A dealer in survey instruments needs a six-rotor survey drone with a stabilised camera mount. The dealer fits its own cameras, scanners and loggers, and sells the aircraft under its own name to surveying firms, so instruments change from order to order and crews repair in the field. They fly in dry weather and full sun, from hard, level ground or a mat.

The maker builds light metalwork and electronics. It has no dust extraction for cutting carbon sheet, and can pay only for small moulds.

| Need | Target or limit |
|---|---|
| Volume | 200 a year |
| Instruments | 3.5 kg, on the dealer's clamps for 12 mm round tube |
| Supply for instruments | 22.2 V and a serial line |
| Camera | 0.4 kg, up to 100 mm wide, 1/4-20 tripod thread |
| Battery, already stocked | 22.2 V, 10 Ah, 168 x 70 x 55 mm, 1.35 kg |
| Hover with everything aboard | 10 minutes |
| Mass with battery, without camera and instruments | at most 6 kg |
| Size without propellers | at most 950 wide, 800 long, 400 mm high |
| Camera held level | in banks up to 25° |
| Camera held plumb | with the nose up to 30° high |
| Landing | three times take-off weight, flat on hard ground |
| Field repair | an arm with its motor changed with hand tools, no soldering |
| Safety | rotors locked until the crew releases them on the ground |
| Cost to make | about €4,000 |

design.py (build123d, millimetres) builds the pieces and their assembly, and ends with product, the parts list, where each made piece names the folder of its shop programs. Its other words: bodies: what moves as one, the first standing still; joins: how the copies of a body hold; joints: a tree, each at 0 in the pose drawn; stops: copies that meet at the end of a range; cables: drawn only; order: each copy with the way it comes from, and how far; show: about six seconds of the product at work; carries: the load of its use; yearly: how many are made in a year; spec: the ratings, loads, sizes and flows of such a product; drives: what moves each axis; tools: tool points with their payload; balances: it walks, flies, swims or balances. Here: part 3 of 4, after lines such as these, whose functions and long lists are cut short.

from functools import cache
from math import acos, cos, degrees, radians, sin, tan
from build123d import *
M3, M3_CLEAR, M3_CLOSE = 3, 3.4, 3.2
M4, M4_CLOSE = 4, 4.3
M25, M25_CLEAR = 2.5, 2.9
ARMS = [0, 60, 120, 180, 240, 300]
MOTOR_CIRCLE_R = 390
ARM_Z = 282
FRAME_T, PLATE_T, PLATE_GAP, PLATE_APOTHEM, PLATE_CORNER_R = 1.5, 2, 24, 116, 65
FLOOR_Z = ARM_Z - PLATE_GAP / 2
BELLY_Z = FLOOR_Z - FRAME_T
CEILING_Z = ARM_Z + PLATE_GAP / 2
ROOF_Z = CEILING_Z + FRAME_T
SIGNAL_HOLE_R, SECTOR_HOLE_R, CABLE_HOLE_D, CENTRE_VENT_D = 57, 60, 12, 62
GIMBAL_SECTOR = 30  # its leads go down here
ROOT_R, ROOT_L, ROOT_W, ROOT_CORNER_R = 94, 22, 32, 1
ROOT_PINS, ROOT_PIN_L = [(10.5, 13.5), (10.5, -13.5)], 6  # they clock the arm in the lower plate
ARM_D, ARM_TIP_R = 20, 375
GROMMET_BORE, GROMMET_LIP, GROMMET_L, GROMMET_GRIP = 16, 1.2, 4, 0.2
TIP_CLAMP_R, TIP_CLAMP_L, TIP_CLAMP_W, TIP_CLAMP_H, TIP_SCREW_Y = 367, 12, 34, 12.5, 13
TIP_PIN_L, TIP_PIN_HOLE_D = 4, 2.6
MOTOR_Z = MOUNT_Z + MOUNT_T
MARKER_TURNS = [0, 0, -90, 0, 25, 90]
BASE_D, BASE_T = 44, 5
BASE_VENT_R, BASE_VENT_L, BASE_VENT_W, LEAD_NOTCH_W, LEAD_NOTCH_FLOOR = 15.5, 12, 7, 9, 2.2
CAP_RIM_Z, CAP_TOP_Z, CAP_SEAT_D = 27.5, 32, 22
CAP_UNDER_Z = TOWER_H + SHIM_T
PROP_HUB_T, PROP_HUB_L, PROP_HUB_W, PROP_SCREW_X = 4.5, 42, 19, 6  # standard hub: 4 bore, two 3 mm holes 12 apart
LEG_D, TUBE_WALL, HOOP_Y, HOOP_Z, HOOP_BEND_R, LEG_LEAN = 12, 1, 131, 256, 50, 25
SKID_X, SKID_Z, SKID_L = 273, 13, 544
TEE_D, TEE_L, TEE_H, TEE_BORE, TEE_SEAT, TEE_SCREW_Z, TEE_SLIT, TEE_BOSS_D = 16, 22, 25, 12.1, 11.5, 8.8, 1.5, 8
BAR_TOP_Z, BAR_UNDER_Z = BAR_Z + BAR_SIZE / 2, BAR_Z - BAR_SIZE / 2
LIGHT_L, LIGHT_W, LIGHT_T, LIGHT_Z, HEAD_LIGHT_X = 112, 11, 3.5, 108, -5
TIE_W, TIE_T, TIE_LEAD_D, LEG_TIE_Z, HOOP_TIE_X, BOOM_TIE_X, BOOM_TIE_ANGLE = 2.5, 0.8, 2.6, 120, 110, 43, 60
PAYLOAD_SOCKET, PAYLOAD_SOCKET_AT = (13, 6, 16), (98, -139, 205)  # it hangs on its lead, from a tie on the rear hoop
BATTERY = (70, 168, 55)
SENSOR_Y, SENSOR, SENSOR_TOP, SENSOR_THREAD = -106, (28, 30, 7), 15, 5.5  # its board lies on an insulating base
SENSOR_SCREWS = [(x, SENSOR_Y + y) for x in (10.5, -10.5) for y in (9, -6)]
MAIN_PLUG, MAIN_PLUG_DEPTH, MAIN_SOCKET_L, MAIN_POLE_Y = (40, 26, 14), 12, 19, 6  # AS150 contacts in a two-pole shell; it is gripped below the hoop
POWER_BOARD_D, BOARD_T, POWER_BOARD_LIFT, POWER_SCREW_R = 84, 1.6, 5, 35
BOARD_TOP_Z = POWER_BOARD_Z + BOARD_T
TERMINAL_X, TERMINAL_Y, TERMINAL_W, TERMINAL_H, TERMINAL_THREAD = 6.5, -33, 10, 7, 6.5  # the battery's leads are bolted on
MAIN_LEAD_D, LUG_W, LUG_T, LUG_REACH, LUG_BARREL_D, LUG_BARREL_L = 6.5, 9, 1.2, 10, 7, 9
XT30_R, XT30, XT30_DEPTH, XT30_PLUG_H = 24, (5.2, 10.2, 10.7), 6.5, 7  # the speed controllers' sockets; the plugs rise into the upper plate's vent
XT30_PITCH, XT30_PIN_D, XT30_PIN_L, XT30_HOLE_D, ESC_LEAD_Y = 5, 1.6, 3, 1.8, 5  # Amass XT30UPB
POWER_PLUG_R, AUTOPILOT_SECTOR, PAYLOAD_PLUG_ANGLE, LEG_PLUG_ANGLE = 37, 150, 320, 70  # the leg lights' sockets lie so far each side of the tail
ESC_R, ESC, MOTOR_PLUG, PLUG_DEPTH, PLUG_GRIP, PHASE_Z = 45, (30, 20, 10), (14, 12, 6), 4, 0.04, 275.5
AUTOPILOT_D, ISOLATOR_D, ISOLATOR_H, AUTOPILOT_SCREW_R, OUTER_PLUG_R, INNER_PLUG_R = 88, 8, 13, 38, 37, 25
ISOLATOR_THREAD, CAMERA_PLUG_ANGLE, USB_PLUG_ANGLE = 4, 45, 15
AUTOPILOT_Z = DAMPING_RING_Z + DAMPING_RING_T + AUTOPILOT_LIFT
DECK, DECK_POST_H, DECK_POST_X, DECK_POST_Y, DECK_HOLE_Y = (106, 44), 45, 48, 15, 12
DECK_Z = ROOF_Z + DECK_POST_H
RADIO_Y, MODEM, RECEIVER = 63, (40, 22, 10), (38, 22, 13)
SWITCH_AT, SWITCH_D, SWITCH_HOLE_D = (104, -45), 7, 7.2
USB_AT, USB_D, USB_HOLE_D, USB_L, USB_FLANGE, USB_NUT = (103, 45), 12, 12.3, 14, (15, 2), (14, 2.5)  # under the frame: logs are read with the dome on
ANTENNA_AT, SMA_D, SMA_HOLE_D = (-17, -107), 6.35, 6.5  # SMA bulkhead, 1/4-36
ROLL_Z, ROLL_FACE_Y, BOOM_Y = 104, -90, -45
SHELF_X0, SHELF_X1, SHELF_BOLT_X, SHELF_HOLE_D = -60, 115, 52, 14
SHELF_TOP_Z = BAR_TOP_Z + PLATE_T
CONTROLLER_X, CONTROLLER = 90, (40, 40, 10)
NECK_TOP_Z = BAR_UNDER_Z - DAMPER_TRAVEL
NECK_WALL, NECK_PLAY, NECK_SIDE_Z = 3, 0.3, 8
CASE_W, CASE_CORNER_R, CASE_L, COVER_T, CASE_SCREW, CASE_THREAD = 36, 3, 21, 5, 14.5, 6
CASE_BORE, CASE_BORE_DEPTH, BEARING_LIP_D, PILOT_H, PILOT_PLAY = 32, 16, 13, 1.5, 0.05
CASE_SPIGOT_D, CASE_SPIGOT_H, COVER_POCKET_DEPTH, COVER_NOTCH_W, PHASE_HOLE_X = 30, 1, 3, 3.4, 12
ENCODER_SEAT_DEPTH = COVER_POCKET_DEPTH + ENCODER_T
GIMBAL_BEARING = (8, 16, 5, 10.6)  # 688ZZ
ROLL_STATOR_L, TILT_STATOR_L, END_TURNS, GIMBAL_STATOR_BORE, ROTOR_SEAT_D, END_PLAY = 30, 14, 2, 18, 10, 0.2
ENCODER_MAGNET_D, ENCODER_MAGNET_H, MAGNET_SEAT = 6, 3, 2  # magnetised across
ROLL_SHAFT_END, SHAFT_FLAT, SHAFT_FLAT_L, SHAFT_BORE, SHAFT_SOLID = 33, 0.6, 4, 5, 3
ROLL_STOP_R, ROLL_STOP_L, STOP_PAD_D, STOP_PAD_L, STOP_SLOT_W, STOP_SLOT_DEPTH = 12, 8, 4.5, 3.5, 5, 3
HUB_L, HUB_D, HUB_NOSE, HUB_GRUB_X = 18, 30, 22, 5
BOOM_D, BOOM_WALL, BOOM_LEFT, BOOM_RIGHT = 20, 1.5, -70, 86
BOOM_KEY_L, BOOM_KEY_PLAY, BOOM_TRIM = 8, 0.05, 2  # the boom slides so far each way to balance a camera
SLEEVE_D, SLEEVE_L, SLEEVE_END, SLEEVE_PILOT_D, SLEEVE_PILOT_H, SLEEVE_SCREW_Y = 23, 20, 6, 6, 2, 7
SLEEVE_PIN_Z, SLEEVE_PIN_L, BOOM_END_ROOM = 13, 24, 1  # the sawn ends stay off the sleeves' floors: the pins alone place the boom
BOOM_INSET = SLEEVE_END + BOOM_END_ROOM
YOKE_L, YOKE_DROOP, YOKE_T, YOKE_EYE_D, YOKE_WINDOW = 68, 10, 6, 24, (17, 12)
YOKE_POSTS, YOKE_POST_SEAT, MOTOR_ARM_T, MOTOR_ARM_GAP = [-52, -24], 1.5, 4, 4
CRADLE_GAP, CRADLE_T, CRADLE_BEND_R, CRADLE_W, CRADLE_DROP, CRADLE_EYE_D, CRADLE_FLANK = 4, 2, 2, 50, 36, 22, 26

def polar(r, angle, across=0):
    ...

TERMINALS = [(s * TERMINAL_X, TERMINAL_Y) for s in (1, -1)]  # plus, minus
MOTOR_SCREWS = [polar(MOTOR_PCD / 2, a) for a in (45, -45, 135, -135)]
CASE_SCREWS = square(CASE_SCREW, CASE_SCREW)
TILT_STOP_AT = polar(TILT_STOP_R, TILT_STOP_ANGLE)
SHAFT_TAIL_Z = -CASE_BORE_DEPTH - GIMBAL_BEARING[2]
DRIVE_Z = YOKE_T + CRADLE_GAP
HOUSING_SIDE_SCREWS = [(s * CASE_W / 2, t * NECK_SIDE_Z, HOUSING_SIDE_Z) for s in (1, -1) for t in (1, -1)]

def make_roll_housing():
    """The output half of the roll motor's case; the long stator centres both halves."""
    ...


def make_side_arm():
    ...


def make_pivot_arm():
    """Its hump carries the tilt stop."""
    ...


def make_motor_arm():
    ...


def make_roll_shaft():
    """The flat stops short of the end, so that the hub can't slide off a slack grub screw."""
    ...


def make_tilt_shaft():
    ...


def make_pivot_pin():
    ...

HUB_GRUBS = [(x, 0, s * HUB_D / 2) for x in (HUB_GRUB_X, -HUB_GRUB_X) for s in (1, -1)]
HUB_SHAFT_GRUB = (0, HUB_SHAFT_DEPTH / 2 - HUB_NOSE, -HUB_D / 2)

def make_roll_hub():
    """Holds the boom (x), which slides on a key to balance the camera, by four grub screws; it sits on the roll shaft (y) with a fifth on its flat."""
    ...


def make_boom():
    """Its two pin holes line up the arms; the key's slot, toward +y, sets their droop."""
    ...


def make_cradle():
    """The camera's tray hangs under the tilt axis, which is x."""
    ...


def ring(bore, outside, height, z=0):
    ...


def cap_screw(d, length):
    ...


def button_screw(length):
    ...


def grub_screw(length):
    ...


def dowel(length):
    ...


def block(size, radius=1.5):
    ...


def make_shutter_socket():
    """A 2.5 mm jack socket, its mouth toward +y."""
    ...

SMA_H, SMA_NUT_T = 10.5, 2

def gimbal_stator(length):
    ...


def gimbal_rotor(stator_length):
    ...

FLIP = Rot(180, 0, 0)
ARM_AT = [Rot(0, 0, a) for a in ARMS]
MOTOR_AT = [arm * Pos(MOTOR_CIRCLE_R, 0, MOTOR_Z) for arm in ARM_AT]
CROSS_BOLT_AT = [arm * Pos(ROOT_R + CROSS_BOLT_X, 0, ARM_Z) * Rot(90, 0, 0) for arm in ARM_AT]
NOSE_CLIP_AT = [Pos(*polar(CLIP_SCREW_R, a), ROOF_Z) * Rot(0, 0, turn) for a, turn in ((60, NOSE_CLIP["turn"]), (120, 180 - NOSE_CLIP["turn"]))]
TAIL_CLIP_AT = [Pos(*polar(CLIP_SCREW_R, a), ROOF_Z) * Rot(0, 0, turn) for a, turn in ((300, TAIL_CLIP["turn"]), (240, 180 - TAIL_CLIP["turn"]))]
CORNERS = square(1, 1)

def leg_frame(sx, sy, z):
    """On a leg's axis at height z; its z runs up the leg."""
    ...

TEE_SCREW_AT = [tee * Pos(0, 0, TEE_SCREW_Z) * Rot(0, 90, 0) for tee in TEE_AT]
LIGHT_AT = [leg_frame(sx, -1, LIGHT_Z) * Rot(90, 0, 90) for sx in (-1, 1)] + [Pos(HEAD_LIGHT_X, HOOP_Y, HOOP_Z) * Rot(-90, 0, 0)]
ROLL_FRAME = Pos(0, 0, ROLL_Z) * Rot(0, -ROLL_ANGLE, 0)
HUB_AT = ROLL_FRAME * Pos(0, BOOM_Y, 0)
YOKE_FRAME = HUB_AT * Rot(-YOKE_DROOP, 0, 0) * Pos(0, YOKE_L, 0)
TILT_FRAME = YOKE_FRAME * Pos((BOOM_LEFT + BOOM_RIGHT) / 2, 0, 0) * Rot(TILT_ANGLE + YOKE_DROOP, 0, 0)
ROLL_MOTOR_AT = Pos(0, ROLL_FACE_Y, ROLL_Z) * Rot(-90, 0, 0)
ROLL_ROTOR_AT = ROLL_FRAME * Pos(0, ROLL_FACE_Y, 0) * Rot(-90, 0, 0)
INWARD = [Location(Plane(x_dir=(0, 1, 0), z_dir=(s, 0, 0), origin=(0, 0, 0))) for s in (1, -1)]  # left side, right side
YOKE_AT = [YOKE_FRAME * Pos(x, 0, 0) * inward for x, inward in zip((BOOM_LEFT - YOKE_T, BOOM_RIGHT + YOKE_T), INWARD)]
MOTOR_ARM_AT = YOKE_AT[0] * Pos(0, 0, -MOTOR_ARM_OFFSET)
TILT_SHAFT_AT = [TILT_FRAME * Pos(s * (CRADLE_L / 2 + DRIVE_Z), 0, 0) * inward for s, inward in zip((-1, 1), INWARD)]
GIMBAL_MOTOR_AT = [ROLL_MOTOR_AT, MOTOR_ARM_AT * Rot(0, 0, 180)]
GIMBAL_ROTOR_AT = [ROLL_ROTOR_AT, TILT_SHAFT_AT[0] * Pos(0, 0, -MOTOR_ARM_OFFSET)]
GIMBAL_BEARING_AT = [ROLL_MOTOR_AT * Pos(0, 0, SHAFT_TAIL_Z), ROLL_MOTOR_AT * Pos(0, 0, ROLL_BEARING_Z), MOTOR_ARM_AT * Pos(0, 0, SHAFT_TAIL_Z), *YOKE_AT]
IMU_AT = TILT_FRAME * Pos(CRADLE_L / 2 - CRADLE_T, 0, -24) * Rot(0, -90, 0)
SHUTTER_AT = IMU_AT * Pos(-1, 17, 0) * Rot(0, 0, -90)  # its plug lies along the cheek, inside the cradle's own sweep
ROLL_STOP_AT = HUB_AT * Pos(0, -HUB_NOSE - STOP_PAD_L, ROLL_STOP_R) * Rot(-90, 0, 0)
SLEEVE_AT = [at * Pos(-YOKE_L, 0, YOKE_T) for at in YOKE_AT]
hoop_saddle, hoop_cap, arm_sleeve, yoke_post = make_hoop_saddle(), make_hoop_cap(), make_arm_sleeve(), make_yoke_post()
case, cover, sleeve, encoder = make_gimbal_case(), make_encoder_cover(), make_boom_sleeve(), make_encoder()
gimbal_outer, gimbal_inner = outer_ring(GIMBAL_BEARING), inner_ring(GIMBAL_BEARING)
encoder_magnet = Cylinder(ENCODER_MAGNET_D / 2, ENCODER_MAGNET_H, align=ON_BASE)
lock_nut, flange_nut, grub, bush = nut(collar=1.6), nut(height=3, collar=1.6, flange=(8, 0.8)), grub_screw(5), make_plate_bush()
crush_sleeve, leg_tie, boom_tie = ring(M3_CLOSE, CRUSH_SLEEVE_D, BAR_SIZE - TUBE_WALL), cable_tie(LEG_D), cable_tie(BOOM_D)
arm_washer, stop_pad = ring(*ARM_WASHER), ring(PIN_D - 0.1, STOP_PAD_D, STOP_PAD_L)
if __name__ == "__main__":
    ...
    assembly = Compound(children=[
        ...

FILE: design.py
        ROLL_MOTOR_AT * make_roll_housing(),  # Roll housing-1
        *[ROLL_MOTOR_AT * Pos(x, y, z) * Rot(0, 90 if x > 0 else -90, 0) * Pos(0, 0, NECK_WALL + NECK_PLAY / 2) * button_screw(8) for x, y, z in HOUSING_SIDE_SCREWS],  # Neck screw
        *[at * case for at in GIMBAL_MOTOR_AT],  # Gimbal case
        GIMBAL_MOTOR_AT[0] * gimbal_stator(ROLL_STATOR_L),  # Roll stator-1
        GIMBAL_MOTOR_AT[1] * gimbal_stator(TILT_STATOR_L),  # Tilt stator-1
        *[at * Pos(0, 0, -CASE_L) * cover for at in GIMBAL_MOTOR_AT],  # Encoder cover
        *[at * Pos(0, 0, -CASE_L - ENCODER_SEAT_DEPTH) * encoder for at in GIMBAL_MOTOR_AT],  # Encoder
        *[at * Pos(x, y, -CASE_L - COVER_T) * FLIP * cap_screw(M25, 30) for at in GIMBAL_MOTOR_AT for x, y in CASE_SCREWS],  # Case screw
        GIMBAL_ROTOR_AT[0] * gimbal_rotor(ROLL_STATOR_L),  # Roll rotor-1
        GIMBAL_ROTOR_AT[1] * gimbal_rotor(TILT_STATOR_L),  # Tilt rotor-1
        *[at * Pos(0, 0, SHAFT_TAIL_Z + MAGNET_SEAT - ENCODER_MAGNET_H) * encoder_magnet for at in GIMBAL_ROTOR_AT],  # Encoder magnet
        *[at * gimbal_outer for at in GIMBAL_BEARING_AT],  # Gimbal bearing outer ring
        *[at * gimbal_inner for at in GIMBAL_BEARING_AT],  # Gimbal bearing inner ring
        ROLL_ROTOR_AT * make_roll_shaft(),  # Roll shaft-1
        HUB_AT * make_roll_hub(),  # Roll hub-1
        ROLL_STOP_AT * dowel(ROLL_STOP_L),  # Roll stop pin-1
        ROLL_STOP_AT * stop_pad,  # Roll stop pad-1
        HUB_AT * Pos(0, HUB_D / 2, 0) * Rot(90, 0, 0) * dowel(BOOM_KEY_L),  # Boom key-1
        *[HUB_AT * Pos(*at) * (FLIP if at[2] < 0 else Pos()) * grub for at in HUB_GRUBS],  # Boom grub screw
        HUB_AT * Pos(0, HUB_SHAFT_GRUB[1], SHAFT_FLAT - GIMBAL_BEARING[0] / 2 - 8) * FLIP * grub_screw(8),  # Shaft grub screw-1
        HUB_AT * Pos(BOOM_LEFT + BOOM_INSET, 0, 0) * make_boom(),  # Boom-1
        *[HUB_AT * Pos(s * BOOM_TIE_X, 0, 0) * INWARD[0] * Rot(0, 0, BOOM_TIE_ANGLE) * boom_tie for s in (-1, 1)],  # Boom tie
        *[at * sleeve for at in SLEEVE_AT],  # Boom sleeve
        *[at * Pos(0, SLEEVE_PIN_L / 2, SLEEVE_PIN_Z) * Rot(90, 0, 0) * dowel(SLEEVE_PIN_L) for at in SLEEVE_AT],  # Boom pin
        YOKE_AT[0] * make_side_arm(),  # Side arm-1
        YOKE_AT[1] * make_pivot_arm(),  # Pivot arm-1
        YOKE_AT[1] * Pos(*TILT_STOP_AT) * dowel(DRIVE_Z + CRADLE_T),  # Tilt stop pin-1
        YOKE_AT[1] * Pos(*TILT_STOP_AT, DRIVE_Z + CRADLE_T - STOP_PAD_L) * stop_pad,  # Tilt stop pad-1
        MOTOR_ARM_AT * make_motor_arm(),  # Motor arm-1
        *[MOTOR_ARM_AT * Pos(x, 0, MOTOR_ARM_T - YOKE_POST_SEAT) * yoke_post for x in YOKE_POSTS],  # Yoke post
        *[MOTOR_ARM_AT * Pos(x, 0, 0) * FLIP * button_screw(14) for x in YOKE_POSTS],  # Post screw
        *[at * Pos(s * SLEEVE_SCREW_Y - YOKE_L, 0, 0) * FLIP * button_screw(10) for at in YOKE_AT for s in (1, -1)],  # Yoke screw
        GIMBAL_ROTOR_AT[1] * make_tilt_shaft(),  # Tilt shaft-1
        TILT_SHAFT_AT[1] * make_pivot_pin(),  # Pivot pin-1
        TILT_FRAME * make_cradle(),  # Cradle-1
        *[at * Pos(0, 0, DRIVE_Z + CRADLE_T) * ring(M3_CLOSE, 9, 0.8) for at in TILT_SHAFT_AT],  # Cradle washer
        *[at * Pos(0, 0, DRIVE_Z + CRADLE_T + 0.8) * button_screw(6) for at in TILT_SHAFT_AT],  # Cradle screw
        IMU_AT * block((14, 18, 4), 1),  # Cradle sensor-1
        SHUTTER_AT * make_shutter_socket(),  # Shutter socket-1
    ])

# ======== Product

def copies(name, *numbers):
    return [f"{name}-{n}" for n in numbers]


def run(name, count, first=1):
    return copies(name, *range(first, first + count))


def way(place, x=0, y=0, z=1):
    """A direction of a placed piece."""
    return [round(v, 5) for v in (place * Pos(x, y, z)).position - place.position]

def put(names, direction=None, travel=30, **more):
    step = {"put": [names] if isinstance(names, str) else names, **more}
    return {**step, "from": direction, "travel": travel} if direction else step


def made(folder, material, finish, **more):
    return {"folder": folder, "material": material, "finish": finish, **more}


def unit(name, finish, grams, material="plastic", **more):
    return {"bought": name, "finish": finish, "grams": grams, "material": material, **more}


def standard(name, finish="stainless steel"):
    return {"bought": name, "finish": finish}


def thread(d, pitch, z0, z1, male=False, at=(0, 0)):
    return {"male": male, "d": d, "pitch": pitch, "from": [*at, z0], "to": [*at, z1]}


UP, DOWN = [0, 0, 1], [0, 0, -1]
ALLOY, SHEET, LAMINATE, STAINLESS = "aluminium 6061-T6", "aluminium 5052-H32", "phenolic laminate", "stainless steel 303"
BLACK, GRAPHITE = "#17181b anodised aluminium", "#2e3238 anodised aluminium"
CARBON, BLACK_PLASTIC = "#2e3238 plastic", "#1b1c1f plastic"
SMA_PITCH = 0.706
OUTRUNNER = "brushless outrunner motor 4014, 400 rpm/V, 22.2 V 500 W, balanced, hardened 4 mm shaft"
ROLL_MOTOR = "frameless brushless torque motor 32 x 30, 22.2 V, 0.6 N m peak at 2.4 A, 0.25 N m continuous"
TILT_MOTOR = "frameless brushless torque motor 32 x 14, 22.2 V, 0.25 N m peak at 1.6 A, 0.1 N m continuous"
POWER_MODULE = "power sensor module 180 A with fused 5 V 2 A regulator, on an insulating base, with two-pole AS150 socket 150 A"

pieces = {
    "Upper plate": made("upper_plate", ALLOY, GRAPHITE),
    "Lower plate": made("lower_plate", ALLOY, GRAPHITE),
    "Antenna deck": made("antenna_deck", LAMINATE, CARBON),
    "Battery tray": made("battery_tray", LAMINATE, CARBON),
    "Gimbal shelf": made("gimbal_shelf", LAMINATE, CARBON),
    "Hanger": made("hanger", LAMINATE, CARBON),
    "Root block": made("root_block", ALLOY, BLACK),
    "Plate spacer": made("plate_spacer", ALLOY, "aluminium"),
    "Deck post": made("deck_post", ALLOY, "aluminium"),
    "Tray post": made("tray_post", ALLOY, BLACK),
    "Dome": made("dome", "ASA", "#20242a plastic"),
    "Nose clip": made("nose_clip", SHEET, GRAPHITE),
    "Tail clip": made("tail_clip", SHEET, GRAPHITE),
    "Arm sleeve": made("arm_sleeve", STAINLESS, "stainless steel"),
    "Tip saddle": made("tip_saddle", ALLOY, BLACK),
    "Tip cap": made("tip_cap", ALLOY, BLACK),
    "Motor mount": made("motor_mount", ALLOY, BLACK),
    "Marker": made("marker", "ASA", "#4fae8c plastic"),
    "Gear strip": made("gear_strip", "aluminium 7075-T6", BLACK),
    "Hoop saddle": made("hoop_saddle", ALLOY, BLACK),
    "Hoop cap": made("hoop_cap", ALLOY, BLACK),
    "Hoop": made("hoop", ALLOY, BLACK),
    "Cross bar": made("cross_bar", ALLOY, BLACK),
    "Tee": made("tee", "PA6", BLACK_PLASTIC),
    "Rail clamp": made("rail_clamp", "PA12", BLACK_PLASTIC),
    "Foot": made("foot", "rubber EPDM", "black rubber"),
    "Red light clip": made("light_clip", "PA6", "#b0282c plastic", flexible=True),
    "Blue light clip": made("light_clip", "PA6", "#2a6fc0 plastic", flexible=True),
    "Black light clip": made("light_clip", "PA6", BLACK_PLASTIC, flexible=True),
    "Power board": made("power_board", "FR4", "green"),
    "Autopilot": made("autopilot", "FR4", "green"),
    "Damping ring": made("damping_ring", ALLOY, "aluminium"),
    "Neck": made("neck", "PA12", "#262a30 plastic"),
    "Roll housing": made("roll_housing", ALLOY, BLACK),
    "Gimbal case": made("gimbal_case", ALLOY, BLACK),
    "Encoder cover": made("encoder_cover", ALLOY, BLACK),
    "Roll shaft": made("roll_shaft", STAINLESS, "stainless steel"),
    "Tilt shaft": made("tilt_shaft", STAINLESS, "stainless steel"),
    "Pivot pin": made("pivot_pin", STAINLESS, "stainless steel"),
    "Roll hub": made("roll_hub", ALLOY, BLACK),
    "Boom": made("boom", ALLOY, GRAPHITE),
    "Boom sleeve": made("boom_sleeve", ALLOY, GRAPHITE),
    "Motor arm": made("motor_arm", ALLOY, BLACK),
    "Side arm": made("side_arm", ALLOY, BLACK),
    "Pivot arm": made("pivot_arm", ALLOY, BLACK),
    "Yoke post": made("yoke_post", ALLOY, BLACK),
    "Cradle": made("cradle", SHEET, BLACK),

    "Propeller CW": unit("carbon propeller 15 x 5 inch, clockwise", "#7b828b plastic", 25, "carbon fibre"),
    "Propeller CCW": unit("carbon propeller 15 x 5 inch, anticlockwise", "#7b828b plastic", 25, "carbon fibre"),
    # The glass ply and the sealed cuts keep the carbon off the metal; sockets and clamps are anodised in their bores
    "Arm": unit("woven carbon fibre tube 20 x 18, 60 GPa, outer ply of glass; cut to 270, drilled and sealed with epoxy by its supplier", CARBON, 25, "carbon fibre"),
    "Skid": unit("carbon fibre tube 12 x 10, cut to 544", BLACK_PLASTIC, 29, "carbon fibre"),
    "Rail": unit("carbon fibre tube 12 x 10, cut to 239", BLACK_PLASTIC, 13, "carbon fibre"),
    "Motor base": unit(OUTRUNNER, BLACK, 19.6, "aluminium", threads=[thread(M3, 0.5, 0, BASE_T, at=at) for at in MOTOR_SCREWS]),
    "Bell cap": unit(OUTRUNNER, BLACK, 11.9, "aluminium", threads=[thread(M3, 0.5, CAP_UNDER_Z, CAP_TOP_Z, at=(s * PROP_SCREW_X, 0)) for s in (1, -1)]),
    "Flux ring": unit(OUTRUNNER, "#17181b paint", 19, "steel"),
    "Motor shaft": unit(OUTRUNNER, "steel", 4, "hardened shaft steel"),
    "Stator core": unit(OUTRUNNER, "steel", 50, "electrical steel M270-35A"),
    "Stator winding": unit(OUTRUNNER, "copper", 30, "copper"),
    "Rotor magnets": unit(OUTRUNNER, "nickel", 20, "neodymium"),
    "Motor bearing outer ring": unit(OUTRUNNER, "steel", 1.1, "bearing steel 100Cr6"),
    "Motor bearing inner ring": unit(OUTRUNNER, "steel", 0.4, "bearing steel 100Cr6"),
    "Shim": unit(OUTRUNNER, "brass", 0.03, "brass"),
    "E-clip": unit(OUTRUNNER, "stainless steel", 0.1, "stainless steel"),
    "Speed controller": unit("brushless speed controller 6S 40 A", BLACK_PLASTIC, 16),
    "Motor plug": unit("MR30 three-pole plug 30 A", "#e0b020 plastic", 2),
    "Controller socket": unit("XT30UPB two-pole board socket, 15 A, 30 A peak", "#e0b020 plastic", 1.2),
    "Controller plug": unit("XT30 two-pole plug with angled hood, 15 A, 30 A peak", "#e0b020 plastic", 1.6),
    "Battery terminal": unit("press-fit power terminal M4, 16 pins, tinned brass, 180 A", "nickel", 5.5, "brass", threads=[thread(M4, 0.7, TERMINAL_H - TERMINAL_THREAD, TERMINAL_H)]),
    "Battery lug": unit("crimped cable lug 8 AWG, M4, tinned copper, with shrink sleeve", "nickel", 2.5, "copper"),
    "Battery": unit("lithium polymer pack 6S 22.2 V 10 Ah 25C with protection board and thermistor", "#1a1d26 plastic", 1350),
    "Battery strap": unit("hook-and-loop battery strap 20 x 300", "black fabric", 5, "fabric"),
    "Battery plug": unit("two-pole AS150 anti-spark plug 150 A", BLACK_PLASTIC, 20),
    "Battery socket": unit(POWER_MODULE, "#9c1f26 plastic", 16),
    "Power sensor": unit(POWER_MODULE, "#5f8f7c plastic", 18, threads=[thread(M3, 0.5, 0, SENSOR_THREAD, at=(x, y - SENSOR_Y)) for x, y in SENSOR_SCREWS]),
    "Payload socket": unit("keyed socket, two power and two signal poles, 15 A", "#b0282c plastic", 2),
    "Shutter socket": unit("2.5 mm three-pole jack socket", BLACK_PLASTIC, 1),
    "Safety switch": unit("momentary push switch 7 mm with lamp, 30 V 0.5 A", BLACK_PLASTIC, 3, threads=[thread(SWITCH_D, 0.75, -1, 3, True)]),
    "Switch nut": unit("panel nut M7 x 0.75", "nickel", 0.7, "brass", threads=[thread(SWITCH_D, 0.75, 0, 2)]),
    "USB socket": unit("sealed USB-C panel socket M12 x 1 with lead, 5 V 0.5 A", BLACK_PLASTIC, 4, threads=[thread(USB_D, 1, 0, USB_L / 2, True)]),
    "USB nut": unit("plastic panel nut M12 x 1", BLACK_PLASTIC, 0.3, "PA6", threads=[thread(USB_D, 1, 0, USB_NUT[1])]),
    "Satellite receiver": unit("GNSS module with patch antenna and compass 5 V 0.3 W", "#d9c7b0 plastic", 17),
    "Data modem": unit("2.4 GHz data modem 5 V 1 W", "#2b5c9c plastic", 14),
    "Control receiver": unit("2.4 GHz S.BUS control receiver with two coax antennas, 5 V 0.3 W", BLACK_PLASTIC, 11),
    "Antenna": unit("2.4 GHz folding dipole antenna, SMA", "#2a2d32 plastic", 14, threads=[thread(SMA_D, SMA_PITCH, 0, 7)]),
    "Antenna socket": unit("SMA bulkhead socket, right angle", "brass", 4, "brass", threads=[thread(SMA_D, SMA_PITCH, 0, SMA_H - 2, True)]),
    "Antenna nut": unit("SMA panel nut 1/4-36", "brass", 0.5, "brass", threads=[thread(SMA_D, SMA_PITCH, 0, SMA_NUT_T)]),
    "Isolator": unit("silicone gel bobbin mount 8 x 13, 0.5 N/mm, M3 female", "black rubber", 1.8, "silicone",
                     threads=[thread(M3, 0.5, z, z + ISOLATOR_THREAD) for z in (0, ISOLATOR_H - ISOLATOR_THREAD)]),
    "Board spacer": unit("nylon spacer 6 x 3.2 x 5", "white plastic", 0.1, "PA6"),
    "Autopilot spacer": unit("nylon spacer 6 x 3.2 x 2.5", "white plastic", 0.05, "PA6"),
    "Leg light": unit("LED light bar 112 mm with socket, white, 12 V 2 W", "#e4e7ea plastic", 7),
    "Head light": unit("LED light bar 112 mm with socket, yellow, 12 V 2 W", "#ece98c plastic", 7),
    "Arm grommet": unit("open cable bush for an 18 mm hole", BLACK_PLASTIC, 0.4, "LDPE"),
    "Plate bush": unit("rubber grommet for a 12 mm hole in 1.5 mm sheet", "black rubber", 0.3, "rubber"),
    "Leg tie": unit("cable tie 2.5 x 80", BLACK_PLASTIC, 0.2, "PA6"),
    "Hoop tie": unit("cable tie 2.5 x 80", BLACK_PLASTIC, 0.2, "PA6"),
    "Boom tie": unit("cable tie 2.5 x 100", BLACK_PLASTIC, 0.2, "PA6"),
    "Crush sleeve": unit("aluminium spacer 5 x 3.2 x 14", "aluminium", 0.45, "aluminium"),
    "Bar plug": unit("tube end plug 15 x 15", BLACK_PLASTIC, 1, "LDPE"),
    "Damper": unit("gimbal damping ball 13 mm, 2 N/mm, for 200 g", "black rubber", 1.4, "silicone"),
    **{f"{axis} stop pad": unit("polyurethane tube 4.5 x 2.4, 3.5 long", "black rubber", 0.05, "rubber") for axis in ("Roll", "Tilt")},
    "Gimbal controller": unit("two-axis brushless gimbal controller 3S to 6S, 2.5 A a motor", "#aab4c0 plastic", 20),
    "Cradle sensor": unit("gimbal inertial sensor 3.3 V", BLACK_PLASTIC, 2),
    "Roll stator": unit(ROLL_MOTOR, "copper", 85, "copper"),
    "Roll rotor": unit(ROLL_MOTOR, "nickel", 30, "neodymium"),
    "Tilt stator": unit(TILT_MOTOR, "copper", 38, "copper"),
    "Tilt rotor": unit(TILT_MOTOR, "nickel", 11, "neodymium"),
    "Encoder": unit("magnetic angle encoder board AS5048A 3.3 V", "green plastic", 1),
    "Encoder magnet": standard("MAGNET 6x3", "nickel"),
    "Gimbal bearing outer ring": standard("BEARING 688", "steel"),
    "Gimbal bearing inner ring": standard("BEARING 688", "steel"),
    "Neck insert": standard("INSERT M3x5", "brass"),
    "Cradle washer": unit("ISO 7093 wide washer M3", "stainless steel", 0.35, "stainless steel"),
    # Screws that end in a tapped hole are bought with a locking patch; through bolts have nylon-insert nuts
    "Arm bolt": standard("ISO4762 M3x30"),
    "Arm washer": standard("ISO7089 M5"),
    "Lug screw": standard("ISO4762 M4x6"),
    "Case screw": standard("ISO4762 M2.5x30"),
    "Boom grub screw": standard("ISO4026 M3x5"),
    "Shaft grub screw": standard("ISO4026 M3x8"),
    "Arm nut": unit("flanged nylon-insert nut M3", "stainless steel", 0.7, "stainless steel", threads=[thread(M3, 0.5, 0, 4.6)]),
    **{name: standard(f"ISO2338 2.5x{length}") for name, length in {
        "Tip pin": TIP_PIN_L, "Root pin": ROOT_PIN_L, "Roll stop pin": ROLL_STOP_L, "Tilt stop pin": DRIVE_Z + CRADLE_T, "Boom key": BOOM_KEY_L, "Boom pin": SLEEVE_PIN_L}.items()},
    **{name: standard("ISO10511 M3") for name in ("Tip nut", "Strip nut", "Tee nut", "Rail nut", "Board nut", "Shelf nut")},
    **{name: standard(f"ISO7380 M3x{length}") for name, length in {
        "Belly screw": 6, "Roof screw": 6, "Dome screw": 6, "Tip bolt": 30, "Motor screw": 8, "Strip bolt": 10, "Hoop bolt": 20, "Tray screw": 6, "Sensor screw": 6,
        "Board bolt": 14, "Isolator screw": 5, "Autopilot screw": 10, "Deck screw": 6, "Shelf bolt": 22, "Hanger screw": 6, "Neck screw": 8, "Yoke screw": 10, "Post screw": 14, "Cradle screw": 6}.items()},
    **{name: standard(f"ISO7380 M3x{length}", "blackened steel") for name, length in {"Propeller screw": 10, "Tee bolt": 22, "Rail bolt": 35}.items()},
}

SIX = range(1, 7)
PROPELLERS = [f"Propeller {'CW' if n % 2 else 'CCW'}-{(n + 1) // 2}" for n in SIX]
LIGHTS = [("Leg light-1", "Red light clip", "Hoop-2"), ("Leg light-2", "Blue light clip", "Hoop-2"), ("Head light-1", "Black light clip", "Hoop-1")]


def pair(name, n):
    return run(name, 2, 2 * n - 1)


def bearing(n):
    return [f"Gimbal bearing outer ring-{n}", f"Gimbal bearing inner ring-{n}"]


def motor_stator(n):
    return [f"{name}-{n}" for name in ("Motor base", "Stator core", "Stator winding")] + pair("Motor bearing outer ring", n)


def motor_rotor(n):
    return [f"{name}-{n}" for name in ("Bell cap", "Flux ring", "Rotor magnets", "Motor shaft", "E-clip")] + pair("Motor bearing inner ring", n) + pair("Shim", n)


bodies = {
    "frame": ["Lower plate-1"],
    **{f"rotor {n}": [*motor_rotor(n), PROPELLERS[n - 1], *pair("Propeller screw", n)] for n in SIX},
    "roll frame": ["Roll hub-1", "Roll shaft-1", "Roll rotor-1", "Encoder magnet-1", "Shaft grub screw-1", "Boom-1", "Motor arm-1", "Gimbal case-2",
                   "Side arm-1", "Pivot arm-1", *run("Yoke post", 2), *run("Post screw", 2), *run("Boom tie", 2),
                   "Roll stop pin-1", "Roll stop pad-1", "Tilt stop pin-1", "Tilt stop pad-1", "Boom key-1", *run("Boom pin", 2),
                   "Tilt stator-1", "Encoder cover-2", "Encoder-2", *run("Boom grub screw", 4), *run("Boom sleeve", 2), *run("Yoke screw", 4), *run("Case screw", 4, 5),
                   *run("Gimbal bearing inner ring", 2), *run("Gimbal bearing outer ring", 3, 3)],
    "cradle": ["Cradle-1", "Tilt shaft-1", "Pivot pin-1", "Tilt rotor-1", "Encoder magnet-2", "Cradle sensor-1", "Shutter socket-1", *run("Cradle washer", 2), *run("Cradle screw", 2),
               *run("Gimbal bearing inner ring", 3, 3)],
}

joins = [
    *[join for n in SIX for join in (
        [f"Root block-{n}", f"Arm-{n}", "clamp"], [f"Tip saddle-{n}", f"Arm-{n}", "clamp"], [f"Tip cap-{n}", f"Arm-{n}", "clamp"],
        [f"Tip pin-{n}", f"Tip cap-{n}", "press"], [f"Arm grommet-{n}", f"Arm-{n}", "press"], *[[pin, f"Root block-{n}", "press"] for pin in pair("Root pin", n)],
        [f"Marker-{n}", f"Motor mount-{n}", "glue"], [f"Speed controller-{n}", "Lower plate-1", "glue"],  # double-sided tape
        [f"Controller socket-{n}", "Power board-1", "solder"],
        [f"Controller plug-{n}", f"Controller socket-{n}", "press"], [f"Motor plug-{n}", f"Speed controller-{n}", "press"])],  # plugged: their contacts grip
    *[[terminal_name, "Power board-1", "press"] for terminal_name in run("Battery terminal", 2)],
    *[[clip, "Dome-1", "glue"] for clip in run("Nose clip", 2) + run("Tail clip", 2)],
    *[[bush_name, "Upper plate-1", "snap"] for bush_name in run("Plate bush", 10)], ["Plate bush-11", "Lower plate-1", "snap"],
    *[join for n, (sx, sy) in enumerate(CORNERS, 1) for side, end in [(1 + (sx < 0), 1 + (sy < 0))] for join in (
        [f"Hoop saddle-{n}", f"Hoop-{end}", "clamp"], [f"Hoop cap-{n}", f"Hoop-{end}", "clamp"],
        [f"Tee-{n}", f"Skid-{side}", "clamp"], [f"Tee-{n}", f"Hoop-{end}", "clamp"], [f"Tee-{n + 4}", f"Rail-{side}", "clamp"], [f"Tee-{n + 4}", f"Hoop-{end}", "clamp"],
        [f"Rail clamp-{n}", f"Rail-{side}", "clamp"], [f"Foot-{n}", f"Skid-{side}", "press"], [f"Bar plug-{n}", f"Cross bar-{end}", "press"])],
    *[[clip, hoop_name, "clamp"] for _, clips, hoop_name in LIGHTS for clip in run(clips, 2)],
    *[[f"{name} tie-{n}", tube_name, "tie"] for name, tube_name in (("Leg", "Hoop-2"), ("Boom", "Boom-1")) for n in (1, 2)],
    *[[tie_name, hoop_name, "tie"] for tie_name, hoop_name in zip(run("Hoop tie", 3), copies("Hoop", 2, 1, 2))],
    *[[strap_name, "Battery-1", "tie"] for strap_name in run("Battery strap", 2)],  # hook and loop
    ["Battery plug-1", "Battery socket-1", "press"],  # plugged: its contacts grip
    *[[module, seat, "glue"] for module, seat in (  # insulating double-sided foam tape
        ("Satellite receiver-1", "Antenna deck-1"), ("Data modem-1", "Upper plate-1"), ("Control receiver-1", "Upper plate-1"),
        ("Gimbal controller-1", "Gimbal shelf-1"), ("Cradle sensor-1", "Cradle-1"), ("Shutter socket-1", "Cradle-1"))],
    *[[ball, plate, "snap"] for ball in run("Damper", 8) for plate in ("Gimbal shelf-1", "Hanger-1")],
    *[[insert_name, "Neck-1", "press"] for insert_name in run("Neck insert", 4)],  # knurled, and melted in with a hot tip
    *[join for n, axis in ((1, "Roll"), (2, "Tilt")) for join in (
        [f"{axis} stator-1", f"Gimbal case-{n}", "glue"], [f"{axis} rotor-1", f"{axis} shaft-1", "glue"], [f"Encoder magnet-{n}", f"{axis} shaft-1", "glue"],
        [f"Encoder-{n}", f"Encoder cover-{n}", "glue"], [f"Boom sleeve-{n}", "Boom-1", "glue"], [f"Boom pin-{n}", f"Boom sleeve-{n}", "press"])],
    ["Boom key-1", "Roll hub-1", "press"], ["Roll stop pin-1", "Roll hub-1", "press"], ["Tilt stop pin-1", "Pivot arm-1", "press"],
    *[[f"{axis} stop pad-1", f"{axis} stop pin-1", "press"] for axis in ("Roll", "Tilt")],
    *[[f"Gimbal bearing outer ring-{n}", seat, "press"] for n, seat in enumerate(("Gimbal case-1", "Roll housing-1", "Gimbal case-2", "Side arm-1", "Pivot arm-1"), 1)],
    *[[f"Gimbal bearing inner ring-{n}", seat, "press"]  # a push fit by hand, between shoulders; the pivot pin floats in its ring
      for n, seat in enumerate(("Roll shaft-1", "Roll shaft-1", "Tilt shaft-1", "Tilt shaft-1", "Pivot pin-1"), 1)],
]


# ---- Order of assembly

def arm_steps(n):
    """A root block gets its dowels, and a motor is mounted on its arm."""
    return [
        {"group": f"root {n}", "steps": [put(f"Root block-{n}"), put(pair("Root pin", n), DOWN, 10)]},
        {"group": f"pinned clamp {n}", "steps": [put(f"Tip cap-{n}"), put(f"Tip pin-{n}", DOWN, 10)]},
        {"group": f"arm {n}", "steps": [
            put(f"Arm-{n}"), put(f"Arm grommet-{n}", way(ARM_AT[n - 1], 1, 0, 0), 10), put(f"@pinned clamp {n}", DOWN), put(f"Tip saddle-{n}", UP),
            put(pair("Tip bolt", n), DOWN, 40), put(f"Motor mount-{n}", UP), put(pair("Tip nut", n), UP, 10), put(motor_stator(n) + motor_rotor(n), UP),
            put(run("Motor screw", 4, 4 * n - 3), DOWN, 15), put(f"Marker-{n}", way(MOTOR_AT[n - 1] * Rot(0, 0, MARKER_TURNS[n - 1]), 1, 0, 0))]}]


def tee_steps(tube_name, tees, between=()):
    """Two tees go on the ends of a rail or along a skid."""
    return {"group": tube_name, "steps": [put(tube_name), *between, put(f"Tee-{tees[0]}", [0, 1, 0], 160), put(f"Tee-{tees[1]}", [0, -1, 0], 160)]}


def motor_steps(n, at, axis):
    """A gimbal motor goes on the face that carries it."""
    back, ahead = way(at, z=-1), way(at)
    return [
        {"group": f"gimbal rotor {n}", "steps": [put(f"{axis} shaft-1"), put(f"{axis} rotor-1", back, 35), put(f"Encoder magnet-{n}", back, 10)]},
        {"group": f"gimbal case {n}", "steps": [put(f"Gimbal case-{n}"), put(bearing(2 * n - 1), ahead), put(f"{axis} stator-1", ahead)]},
        {"group": f"encoder {n}", "steps": [put(f"Encoder cover-{n}"), put(f"Encoder-{n}", ahead, 10)]}], [
        put(f"@gimbal rotor {n}", back, 45), put(f"@gimbal case {n}", back, 45), put(f"@encoder {n}", back, 15),
        put(run("Case screw", 4, 4 * n - 3), back, 35)]


LEFT, RIGHT = way(ROLL_FRAME, -1, 0, 0), way(ROLL_FRAME, 1, 0, 0)
roll_groups, roll_motor = motor_steps(1, ROLL_MOTOR_AT, "Roll")
tilt_groups, tilt_motor = motor_steps(2, MOTOR_ARM_AT, "Tilt")
DOWN_LEG = [way(leg_frame(s, 1, SKID_Z), z=-1) for s in (1, -1)]

order = [
    *[step for n in SIX for step in arm_steps(n)],
    *roll_groups, *tilt_groups,
    {"group": "left arm", "steps": [put("Side arm-1"), put(bearing(4), LEFT, 10), put(run("Yoke post", 2), LEFT, 10)]},
    {"group": "pivot", "steps": [put("Pivot arm-1"), put("Tilt stop pin-1", RIGHT, 15), put("Tilt stop pad-1", LEFT, 10), put(bearing(5), RIGHT, 10), put("Pivot pin-1", RIGHT, 20)]},
    {"group": "tray", "steps": [put("Cradle-1"), put(["Cradle sensor-1", "Shutter socket-1"], LEFT, 15)]},
    {"group": "hub", "steps": [put("Roll hub-1"), put("Roll stop pin-1", [0, -1, 0], 10), put("Roll stop pad-1", [0, -1, 0], 10)]},
    {"group": "yoke", "steps": [
        put("Boom-1"), put("@hub", LEFT, 100), put("Boom key-1", [0, 1, 0], 10),
        put(copies("Boom grub screw", 1, 3), way(ROLL_FRAME), 10), put(copies("Boom grub screw", 2, 4), way(ROLL_FRAME, z=-1), 10),
        put("Boom sleeve-1", LEFT, 20), put("Boom sleeve-2", RIGHT, 20), put(run("Boom pin", 2), way(YOKE_FRAME)), put("@left arm", LEFT, 20), put(pair("Yoke screw", 1), LEFT, 20),
        put("Motor arm-1", LEFT, 15), put(run("Post screw", 2), LEFT, 20), *tilt_motor,
        put("@tray", RIGHT, 10), put("Cradle washer-1", RIGHT, 10), put("Cradle screw-1", RIGHT, 15),
        put("@pivot", RIGHT, 20), put(pair("Yoke screw", 2), RIGHT, 20), put("Cradle washer-2", LEFT, 10), put("Cradle screw-2", LEFT, 15)]},
    {"group": "neck", "steps": [put("Neck-1"), put(run("Neck insert", 4), UP, 10)]},
    {"group": "gimbal", "steps": [
        put("Roll housing-1"), put(bearing(2), [0, -1, 0]), *roll_motor, put("@neck", UP, 50), put(pair("Neck screw", 1), [1, 0, 0], 15), put(pair("Neck screw", 2), [-1, 0, 0], 15),
        put("@yoke", [0, 1, 0], 15), put("Shaft grub screw-1", way(ROLL_FRAME, z=-1), 20)]},
    {"group": "upper deck", "steps": [
        put("Upper plate-1"), put(run("Plate bush", 10), UP, 10), put(run("Isolator", 4), UP), put(run("Isolator screw", 4), DOWN, 15), put(run("Deck post", 4), UP), put(run("Deck screw", 4), DOWN, 15),
        put("Antenna socket-1", DOWN, 20), put("Antenna nut-1", UP, 15), put(["Data modem-1", "Control receiver-1"], UP),
        put("Damping ring-1", UP, 50), put(run("Autopilot spacer", 4), UP), put("Autopilot-1", UP, 50), put(run("Autopilot screw", 4), UP, 15),
        put("Antenna deck-1", UP), put(run("Deck screw", 4, 5), UP, 15), put("Satellite receiver-1", UP)]},
    # The power board is finished on the bench: nothing is soldered in the frame
    {"group": "distribution", "steps": [put("Power board-1"), put(run("Controller socket", 6), UP, 10), put(run("Battery terminal", 2), UP, 10)]},
    {"group": "centre frame", "steps": [
        put("Lower plate-1"), put("Plate bush-11", UP, 10), put([f"@root {n}" for n in SIX], UP), put(run("Plate spacer", 3), UP), put(run("Belly screw", 21), DOWN, 15),
        put(run("Gear strip", 2), DOWN), put(run("Strip bolt", 8), DOWN, 15), put(run("Strip nut", 8), UP),
        put(run("Board bolt", 4), DOWN, 20), put(run("Board spacer", 4), UP), put("@distribution", UP), put(run("Board nut", 4), UP),
        put(["Power sensor-1", "Battery socket-1"], UP, 45), put(run("Sensor screw", 4), DOWN, 15), put(run("Battery lug", 2), UP), put(run("Lug screw", 2), UP, 15),
        put(run("Tray post", 4), DOWN), put(run("Tray screw", 4), UP), put("Safety switch-1", UP), put("Switch nut-1", DOWN, 15), put("USB socket-1", DOWN), put("USB nut-1", UP),
        put(run("Speed controller", 6), UP), put(run("Controller plug", 6), UP, 15), put("Battery tray-1", DOWN), put(run("Tray screw", 4, 5), DOWN, 15)]},
    {"group": "cover", "steps": [put("Dome-1"), *[put(name, way(at, 1, 0, 0), 15) for name, at in zip(run("Nose clip", 2) + run("Tail clip", 2), NOSE_CLIP_AT + TAIL_CLIP_AT)]]},
    *[tee_steps(f"Rail-{s}", (2 * s + 3, 2 * s + 4), [put(f"Rail clamp-{2 * s - 1}", [0, 1, 0], 100), put(f"Rail clamp-{2 * s}", [0, -1, 0], 100)]) for s in (1, 2)],
    *[tee_steps(f"Skid-{s}", (2 * s - 1, 2 * s)) for s in (1, 2)],
    *[{"group": f"bar {n}", "steps": [put(f"Cross bar-{n}"), put(run("Crush sleeve", 4, 4 * n - 3), UP, 20)]} for n in (1, 2)],

    put(run("Hoop", 2)),
    *[put(f"@{name}-{s}", DOWN_LEG[s - 1], travel) for name, travel in (("Rail", 215), ("Skid", 30)) for s in (1, 2)],
    *[step for n, at in enumerate(TEE_SCREW_AT, 1) for step in (put(f"Tee bolt-{n}", way(at), 25), put(f"Tee nut-{n}", way(at, z=-1), 10))],
    put(copies("Foot", 1, 3), [0, 1, 0], 20), put(copies("Foot", 2, 4), [0, -1, 0], 20),
    *[step for (bar, clips, _), at in zip(LIGHTS, LIGHT_AT) for step in (put(bar, way(at), 15), put(run(clips, 2), way(at), 20))],
    put(["@bar 1", "@bar 2"], DOWN, 20), put(run("Rail bolt", 4), UP, 40), put(run("Rail nut", 4), DOWN, 15),
    put(pair("Bar plug", 1), [1, 0, 0], 15), put(pair("Bar plug", 2), [-1, 0, 0], 15),
    put("Gimbal shelf-1", UP), put(run("Shelf bolt", 4), DOWN), put(run("Shelf nut", 4), UP, 15), put("Gimbal controller-1", UP),
    put(run("Damper", 8), UP), put("Hanger-1", UP), put("@gimbal", DOWN, 40), put(run("Hanger screw", 4), UP, 15),
    put(run("Hoop saddle", 4), UP), put("@centre frame", UP, 80), put(run("Hoop cap", 4), DOWN, 20), put(run("Hoop bolt", 8), DOWN),
    # The frame is still open from above: each motor's plug comes through its arm ahead of the sleeve, and all leads are plugged into the power board
    *[step for n, a, at in zip(SIX, ARMS, CROSS_BOLT_AT) for step in (
        put(f"@arm {n}", way(at, 1, 0, 0), 40),
        {"put": [f"Motor plug-{n}"], "path": [[*polar(PLUG_DEPTH + 1, a), 0], [0, 0, ARM_Z - PHASE_Z], [*polar(MOTOR_CIRCLE_R - ESC_R, a), 0]]},
        put(f"Arm sleeve-{n}", way(at), 25), put(f"Arm bolt-{n}", way(at), 30), *[put(f"Arm {name}-{n}", way(at, z=-1), 10) for name in ("washer", "nut")])],
    put("Payload socket-1", [0, -1, 0]), put("@upper deck", UP), put(run("Roof screw", 17), UP, 15),
    put(run("Leg tie", 2) + run("Hoop tie", 3) + run("Boom tie", 2), in_place="tied"),
    put("@cover", UP, 70), put(run("Dome screw", 4), UP, 15), put("Antenna-1", UP, 15),
    put(PROPELLERS, UP, 15), put(run("Propeller screw", 12), UP, 15),
    put("Battery-1", [-1, 0, 0], 90), put(run("Battery strap", 2), in_place="tied"), {"put": ["Battery plug-1"], "path": [[0, 0, -MAIN_PLUG_DEPTH - 2], [0, -80, 0]]},
]


# ---- Electrics
# 22.2 V, 147 A peak, 49 A in a hover at the full 9.2 kg: battery with its protection board, 150 A AS150 plug (the main isolator), power sensor, two 8 AWG leads whose lugs
#   are bolted to the power board; from there an XT30 plug and a 16 AWG pair (8 A in a hover, 23 A peak) to each 40 A speed controller, and three phase leads
#   through the arm to its motor. The motors have no brake and no encoder.
# 22.2 V, 4 A peak: a 5 A fuse and a 19 A FET on the power board; a lead to the gimbal controller, whose two six-core leads carry phases (2.4 A peak) and
#   encoder lines to the roll and tilt motor, and a third the cradle's inertial sensor.
# 22.2 V, 2 A: a fuse of its own; one lead carries it, and a serial port of the autopilot, to the payload socket on the rear hoop. The port bears a short to the battery.
# 12 V, 2 A: converter on the power board, behind a 2 A fuse of its own; a pair to each of the three light bars.
# 5 V, 2 A: converter on the power board, behind a 2 A fuse of its own; a second feed from the power sensor's regulator, and a third from USB, each through a diode;
#   to the autopilot (3.3 V on board), which feeds satellite receiver, control receiver and modem through a resetting fuse.
# Signals: autopilot to each speed controller, the gimbal controller and the power sensor; through resistors and clamps to the jack on the cradle and the USB socket;
#   coax from modem to antenna; the control receiver's two antennas hang below the metal frame, square to each other.
# Stop: the processor's RUN line enables the pulse buffer and the gimbal's FET. It is low from power-on, and all six motor lines are then pulled low. The lit safety
#   button sets and clears it on the ground, with the throttle shut, and is ignored in flight; the transmitter's motor cut clears it from afar. The AS150 plug cuts all.
# A lead of several cores is drawn as one cable, and ends at its socket without the small latching plug

def along(place, body, *points):
    """Points (x, y, z) with their directions, in the frame of a placed piece."""
    return [[body, [round(v, 2) for v in (place * Pos(*at)).position], way(place, *Vector(heading).normalized())] for at, heading in points]


def cable(d, colour, *stretches):
    return {"d": d, "finish": f"{colour} plastic", "through": [point for stretch in stretches for point in stretch]}


def fixed(*points):
    return along(Pos(), "frame", *points)


IN, OUT, AFT, FORE = (-1, 0, 0), (1, 0, 0), (0, -1, 0), (0, 1, 0)
AUTOPILOT_TOP_Z = AUTOPILOT_Z + BOARD_T
PLUG_H = 4.2
CONTROLLER_Z = SHELF_TOP_Z + CONTROLLER[2] / 2
COVER_NOTCH_Z = -CASE_L - (CASE_SPIGOT_H + ENCODER_SEAT_DEPTH) / 2
MAIN_LEAD_Z, HOOD_Z = BOARD_TOP_Z + TERMINAL_H + LUG_T - LUG_BARREL_D / 2, BOARD_TOP_Z + XT30[2] + XT30_PLUG_H / 2
MAIN_PLUG_END_Z = FLOOR_Z - MAIN_SOCKET_L + MAIN_PLUG_DEPTH - MAIN_PLUG[0]
HOOP_LEAD_Y = (LEG_D + TIE_LEAD_D) / 2
TIE_Y, TIE_Z = polar((BOOM_D + TIE_LEAD_D) / 2, BOOM_TIE_ANGLE)
LEAD_DROP_X, LEAD_DROP_Y = 35, -16  # the gimbal's leads fall beside the neck, behind the camera's sweep
LEAD_ARCH_X, LEAD_ARCH_R = BOOM_RIGHT - 11, 50  # the cradle's leads arch between camera and cheek, outside the tray's sweep


def phase_lead(at, y):
    """From the winding, in a loop round the tip clamp, into the arm's end and under its sleeve to the motor plug."""
    loop, z, low = 11, MOTOR_Z + 3.7, ARM_Z - 4.6
    back, front, side = TIP_CLAMP_R - TIP_CLAMP_L / 2, ARM_TIP_R + GROMMET_LIP, -2 * loop - y
    return cable(2.5, "black", along(
        at, "frame", ((MOTOR_CIRCLE_R - BASE_VENT_R, y, z + 2), (-1, 0, -0.5)), ((TIP_CLAMP_R - 1, y, z), IN), ((back + 1, y, z), IN), ((back + 1 - loop - y, -loop, z - 4), (0, -1, -0.5)),
        ((back, side, ARM_Z + 4), (1, 0, -0.6)), ((front, side, low + 1), (1, 0, -0.15)), ((front + loop + y, -loop, low), FORE), ((front, y, low), IN),
        ((ROOT_R, y, low), IN), ((ESC_R + ESC[0] + MOTOR_PLUG[0] - PLUG_DEPTH, y, PHASE_Z + 0.5), IN)))


def over_and_down(angle, start_r, hole_r, high):
    """From a socket of the autopilot over its edge, and down through the upper plate."""
    return along(Rot(0, 0, angle), "frame", ((start_r, 0, AUTOPILOT_TOP_Z + PLUG_H), UP), (((start_r + hole_r) / 2, 0, AUTOPILOT_TOP_Z + PLUG_H + high), OUT),
                 ((hole_r, 0, AUTOPILOT_TOP_Z + PLUG_H), DOWN), ((hole_r, 0, CEILING_Z), DOWN))


def leg_light_lead(s, colour, shift):
    """Out between the plates, and down the back of the hoop."""
    socket, sector = (Rot(0, 0, 270 + s * angle) * Pos(0, s * shift, 0) for angle in (LEG_PLUG_ANGLE, 60))
    leg = leg_frame(s, -1, LIGHT_Z) * Pos(-s * shift, 0, 0)
    return cable(1.2, colour, along(socket, "frame", ((POWER_PLUG_R, 0, BOARD_TOP_Z + PLUG_H), UP), ((POWER_PLUG_R + 6, 0, ARM_Z + 4), OUT)),
                 along(sector, "frame", ((85, 0, ARM_Z), OUT), ((120, 0, ARM_Z - 1), OUT)),
                 fixed(((s * (124 - shift), -110, HOOP_Z + 12), (0, -1, -0.5)), ((s * (134 - shift), -HOOP_Y, HOOP_Z - 14 - shift), (s * 0.7, -1, -0.7))),
                 along(leg, "frame", ((0, -LEG_D / 2 - 1.2, LEG_TIE_Z), DOWN), ((0, -TEE_D / 2 - 1.2, 102), DOWN), ((0, -TEE_D / 2 - 1.2, 78), DOWN), ((0, -7.7, 68), DOWN), ((0, -7.7, LIGHT_L / 2), DOWN)))


def battery_lead(colour, y):
    """From the plug down, and in a loose loop to the battery's left side."""
    side, low = -BATTERY[0] / 2, MAIN_PLUG_END_Z - 25
    return cable(MAIN_LEAD_D, colour, fixed(((0, y, MAIN_PLUG_END_Z), DOWN), ((-25, y, low), IN), ((side, y, low), IN), ((side - 27, y + 20, low + 18), (0, 1, 0.9)), ((side, y + 40, low + 36), OUT)))


def receiver_antenna(sy, colour, *end):
    """Down through the upper plate, out between the plates to a tie on the hoop, and on into free air."""
    hole, sector, tie_y = polar(SECTOR_HOLE_R + 1, 180 - 30 * sy, 2.5), Rot(0, 0, 180 - 30 * sy), sy * (HOOP_Y - HOOP_LEAD_Y)
    y = RADIO_Y - 3 * sy
    over_roof = [((-RECEIVER[0] / 2, y, ROOF_Z + 6), IN), ((-42, y - 8, ROOF_Z + 9), (-1, -1, 0))] + [((-68, 20, ROOF_Z + 9), AFT), ((-66, -22, ROOF_Z + 10), (0.5, -1, 0))] * (sy < 0)
    return cable(1.2, colour, fixed(*over_roof, ((*hole, ROOF_Z), DOWN)), along(sector, "frame", ((SECTOR_HOLE_R + 11, 3, ARM_Z + 8), OUT), ((120, -4 * sy, ARM_Z + 2), (1, 0, -0.3))),
                 fixed(((-HOOP_TIE_X - 14, sy * 108, HOOP_Z + 3), (0, sy, -0.3)), ((-HOOP_TIE_X, tie_y, HOOP_Z), OUT), *end))


def cradle_lead(shift):
    """From under the shelf to the tie on the boom's right half, and in an arch to the tilt axis: it comes down where the tray never passes."""
    return (fixed(((SHELF_BOLT_X + shift, 2, BAR_TOP_Z), (-0.7, -0.5, -1)), ((LEAD_DROP_X + shift, LEAD_DROP_Y + 3, NECK_TOP_Z), (-0.5, -0.7, -1)))
            + along(ROLL_FRAME * Pos(0, -shift * 0.8, shift / 2), "roll frame", ((BOOM_TIE_X - 26, BOOM_Y + 16, 16), (0, -1, -0.6)), ((BOOM_TIE_X, BOOM_Y + TIE_Y - 0.2, TIE_Z - 0.4), OUT))
            + along(YOKE_FRAME * Pos(-shift, 0, 0), "roll frame", ((BOOM_RIGHT - 24, -58, 20), (0.8, 0.7, 0.8)), ((LEAD_ARCH_X, *polar(LEAD_ARCH_R, 110)), FORE), ((LEAD_ARCH_X, 3, 18), DOWN)))


cables = [
    *[phase_lead(at, y) for at in ARM_AT for y in (-2.6, 0, 2.6)],
    *[cable(3, colour, along(at, "frame", ((XT30_R + XT30[0] / 2, s * XT30_PITCH / 2, HOOD_Z), OUT), ((POWER_SCREW_R + 1, s * ESC_LEAD_Y, ARM_Z + 2.5), (0.35, 0, -1)),
                             ((ESC_R, s * ESC_LEAD_Y, BOARD_TOP_Z + 1.8), OUT))) for at in ARM_AT for colour, s in (("red", 1), ("black", -1))],
    *[cable(1.6, "white", over_and_down(a, OUTER_PLUG_R, SIGNAL_HOLE_R, 10), fixed(((*polar(SIGNAL_HOLE_R, a), FLOOR_Z + ESC[2]), DOWN))) for a in ARMS],
    *[cable(MAIN_LEAD_D, colour, fixed(((x, SENSOR_Y + SENSOR[1] / 2, MAIN_LEAD_Z), FORE), ((x, y - LUG_REACH - LUG_BARREL_L, MAIN_LEAD_Z), FORE)))
      for colour, (x, y) in zip(("red", "black"), TERMINALS)],
    battery_lead("red", SENSOR_Y + MAIN_POLE_Y), battery_lead("black", SENSOR_Y - MAIN_POLE_Y),
    cable(2.2, "grey", over_and_down(AUTOPILOT_SECTOR, INNER_PLUG_R, SECTOR_HOLE_R, 17), along(
        Rot(0, 0, AUTOPILOT_SECTOR), "frame", ((SECTOR_HOLE_R - 8, 0, ARM_Z + 4), IN), ((POWER_PLUG_R + 7, 0, ARM_Z + 5.5), IN), ((POWER_PLUG_R, 0, BOARD_TOP_Z + PLUG_H), DOWN))),
    cable(1.6, "grey", over_and_down(210, INNER_PLUG_R, SECTOR_HOLE_R, 17), fixed(
        ((-44, -36, ARM_Z + 7), (1, -0.7, 0)), ((-8, -72, ARM_Z + 6), (0.3, -1, 0)), ((-4, SENSOR_Y + 17, ARM_Z + 9), AFT), ((-4, SENSOR_Y + 11, FLOOR_Z + SENSOR_TOP), DOWN))),
    cable(1.6, "grey", over_and_down(330, INNER_PLUG_R, SECTOR_HOLE_R, 17), fixed(((60, -31, ARM_Z + 4), (1, -0.1, 0)), ((SWITCH_AT[0] - 3, SWITCH_AT[1], ARM_Z + 3), (1, -0.2, 0)))),
    cable(1.6, "grey", over_and_down(GIMBAL_SECTOR, INNER_PLUG_R, SECTOR_HOLE_R + 2, 17), fixed(
        ((*polar(SECTOR_HOLE_R + 2, GIMBAL_SECTOR), BELLY_Z - 10), DOWN), ((CONTROLLER_X - 6, 12, CONTROLLER_Z + 5), DOWN))),

    cable(2.6, "red", along(Rot(0, 0, GIMBAL_SECTOR), "frame", ((POWER_PLUG_R, 0, BOARD_TOP_Z + PLUG_H), UP), ((POWER_PLUG_R + 10, 0, ARM_Z + 7), OUT),
                            ((SECTOR_HOLE_R - 1.5, 0, FLOOR_Z + 4), DOWN), ((SECTOR_HOLE_R - 1.5, 0, BELLY_Z - 10), DOWN)), fixed(((CONTROLLER_X - 12, 8, CONTROLLER_Z + 5), DOWN))),
    cable(2.2, "black", fixed(((0, INNER_PLUG_R, AUTOPILOT_TOP_Z + PLUG_H), UP), ((0, DECK_HOLE_Y, DECK_Z - 2), UP), ((0, DECK_HOLE_Y, DECK_Z + PLATE_T), UP))),
    *[cable(1.6, "grey", fixed(((0, s * OUTER_PLUG_R, AUTOPILOT_TOP_Z + PLUG_H), UP), ((0, s * (OUTER_PLUG_R + 10), AUTOPILOT_TOP_Z + 13), (0, s, 0)),
                               ((0, s * (OUTER_PLUG_R + 20), ROOF_Z + radio[2]), DOWN))) for s, radio in ((-1, MODEM), (1, RECEIVER))],
    cable(1.8, "brown", fixed(((ANTENNA_AT[0], ANTENNA_AT[1] + 3, CEILING_Z - 6), FORE), ((*polar(SIGNAL_HOLE_R + 11, 243), CEILING_Z - 7), (0.2, 1, 0)), ((*polar(SIGNAL_HOLE_R + 2.5, 240), ROOF_Z), UP),
                              ((-33, -RADIO_Y + 3, ROOF_Z + 9), AFT), ((-26, -RADIO_Y - 5, ROOF_Z + 7), OUT), ((-MODEM[0] / 2, -RADIO_Y - 5, ROOF_Z + 7), OUT))),
    receiver_antenna(-1, "white", ((-96, -120, 227), (0.1, 0.25, -1)), ((-93, -110, 189), (0.1, 0.25, -1))),
    receiver_antenna(1, "black", ((-96, 120, 237), DOWN), ((-96, 108, 221), AFT), ((-96, 70, 221), AFT)),
    cable(2.6, "black", along(Rot(0, 0, PAYLOAD_PLUG_ANGLE), "frame", ((POWER_PLUG_R, 0, BOARD_TOP_Z + PLUG_H), UP), ((POWER_PLUG_R + 8, 0, ARM_Z + 7), OUT),
                              ((70, 2, ARM_Z + 3), OUT), ((120, 4, ARM_Z), OUT)),
          fixed(((HOOP_TIE_X + 2, -108, HOOP_Z + 18), (0.3, -1, -0.2)), ((HOOP_TIE_X + 14, -HOOP_Y, HOOP_Z + 13), (0, -1, -0.7)), ((HOOP_TIE_X, -HOOP_Y - HOOP_LEAD_Y, HOOP_Z), IN),
                ((*PAYLOAD_SOCKET_AT[:2], PAYLOAD_SOCKET_AT[2] + PAYLOAD_SOCKET[2]), DOWN))),
    *[leg_light_lead(s, colour, shift) for s in (-1, 1) for colour, shift in (("red", 0.7), ("black", -0.7))],
    cable(2.2, "white", fixed(((0, POWER_PLUG_R, BOARD_TOP_Z + PLUG_H), UP), ((0, POWER_PLUG_R + 9, ARM_Z + 6), FORE), ((-27, 104, ARM_Z + 2), (-0.1, 1, 0)),
                              ((0, 131, ARM_Z - 3), (1, 0, 0)), ((40, 131, HOOP_Z + 16), (1, 0.2, -0.2)), ((74, HOOP_Y + 7.7, HOOP_Z + 9), DOWN),
                              ((HEAD_LIGHT_X + LIGHT_L / 2 + 9, HOOP_Y + 7.7, HOOP_Z), IN), ((HEAD_LIGHT_X + LIGHT_L / 2, HOOP_Y + 7.7, HOOP_Z), IN))),
    cable(2.5, "black", fixed(((CONTROLLER_X - 10, -CONTROLLER[1] / 2, CONTROLLER_Z), AFT), ((CONTROLLER_X - 14, -52, CONTROLLER_Z - 1), (-0.3, -1, -0.2)), ((36, -92, 143), (-0.2, -0.6, -1)),
                              ((33, ROLL_FACE_Y + COVER_NOTCH_Z, ROLL_Z + 10), DOWN), ((CASE_W / 2 + 3, ROLL_FACE_Y + COVER_NOTCH_Z, ROLL_Z), IN), ((10, ROLL_FACE_Y + COVER_NOTCH_Z, ROLL_Z), IN))),
    cable(2.5, "black", fixed(((CONTROLLER_X - CONTROLLER[0] / 2, -2, CONTROLLER_Z + 2), IN), ((SHELF_BOLT_X, -2, BAR_TOP_Z), (-0.7, -0.5, -1)), ((LEAD_DROP_X, LEAD_DROP_Y, NECK_TOP_Z), (-0.3, -0.6, -1))),
          along(ROLL_FRAME, "roll frame", ((-24, BOOM_Y + 8, 14), IN), ((-BOOM_TIE_X, BOOM_Y + TIE_Y, TIE_Z), IN), ((BOOM_LEFT + 6, BOOM_Y + 8, 15), IN)),
          along(MOTOR_ARM_AT, "roll frame", ((-50, 16, 2), (0.3, 0, -1)), ((-CASE_W / 2 - 8, 0, COVER_NOTCH_Z), OUT), ((-10, 0, COVER_NOTCH_Z), OUT))),
    *[cable(0.9, colour, along(at, body, ((PHASE_HOLE_X - 2.5, y, COVER_NOTCH_Z), (1, 0, 0.6)), ((PHASE_HOLE_X, y, 1.5 - CASE_L), UP), ((PHASE_HOLE_X, y, -CASE_BORE_DEPTH), UP)))
      for at, body in zip(GIMBAL_MOTOR_AT, ("frame", "roll frame")) for colour, y in (("red", -1), ("black", 0), ("white", 1))],
    cable(1.6, "black", fixed(((CONTROLLER_X - CONTROLLER[0] / 2, 2, CONTROLLER_Z + 2), IN)), cradle_lead(0), along(IMU_AT, "cradle", ((7, 0, 2), IN))),
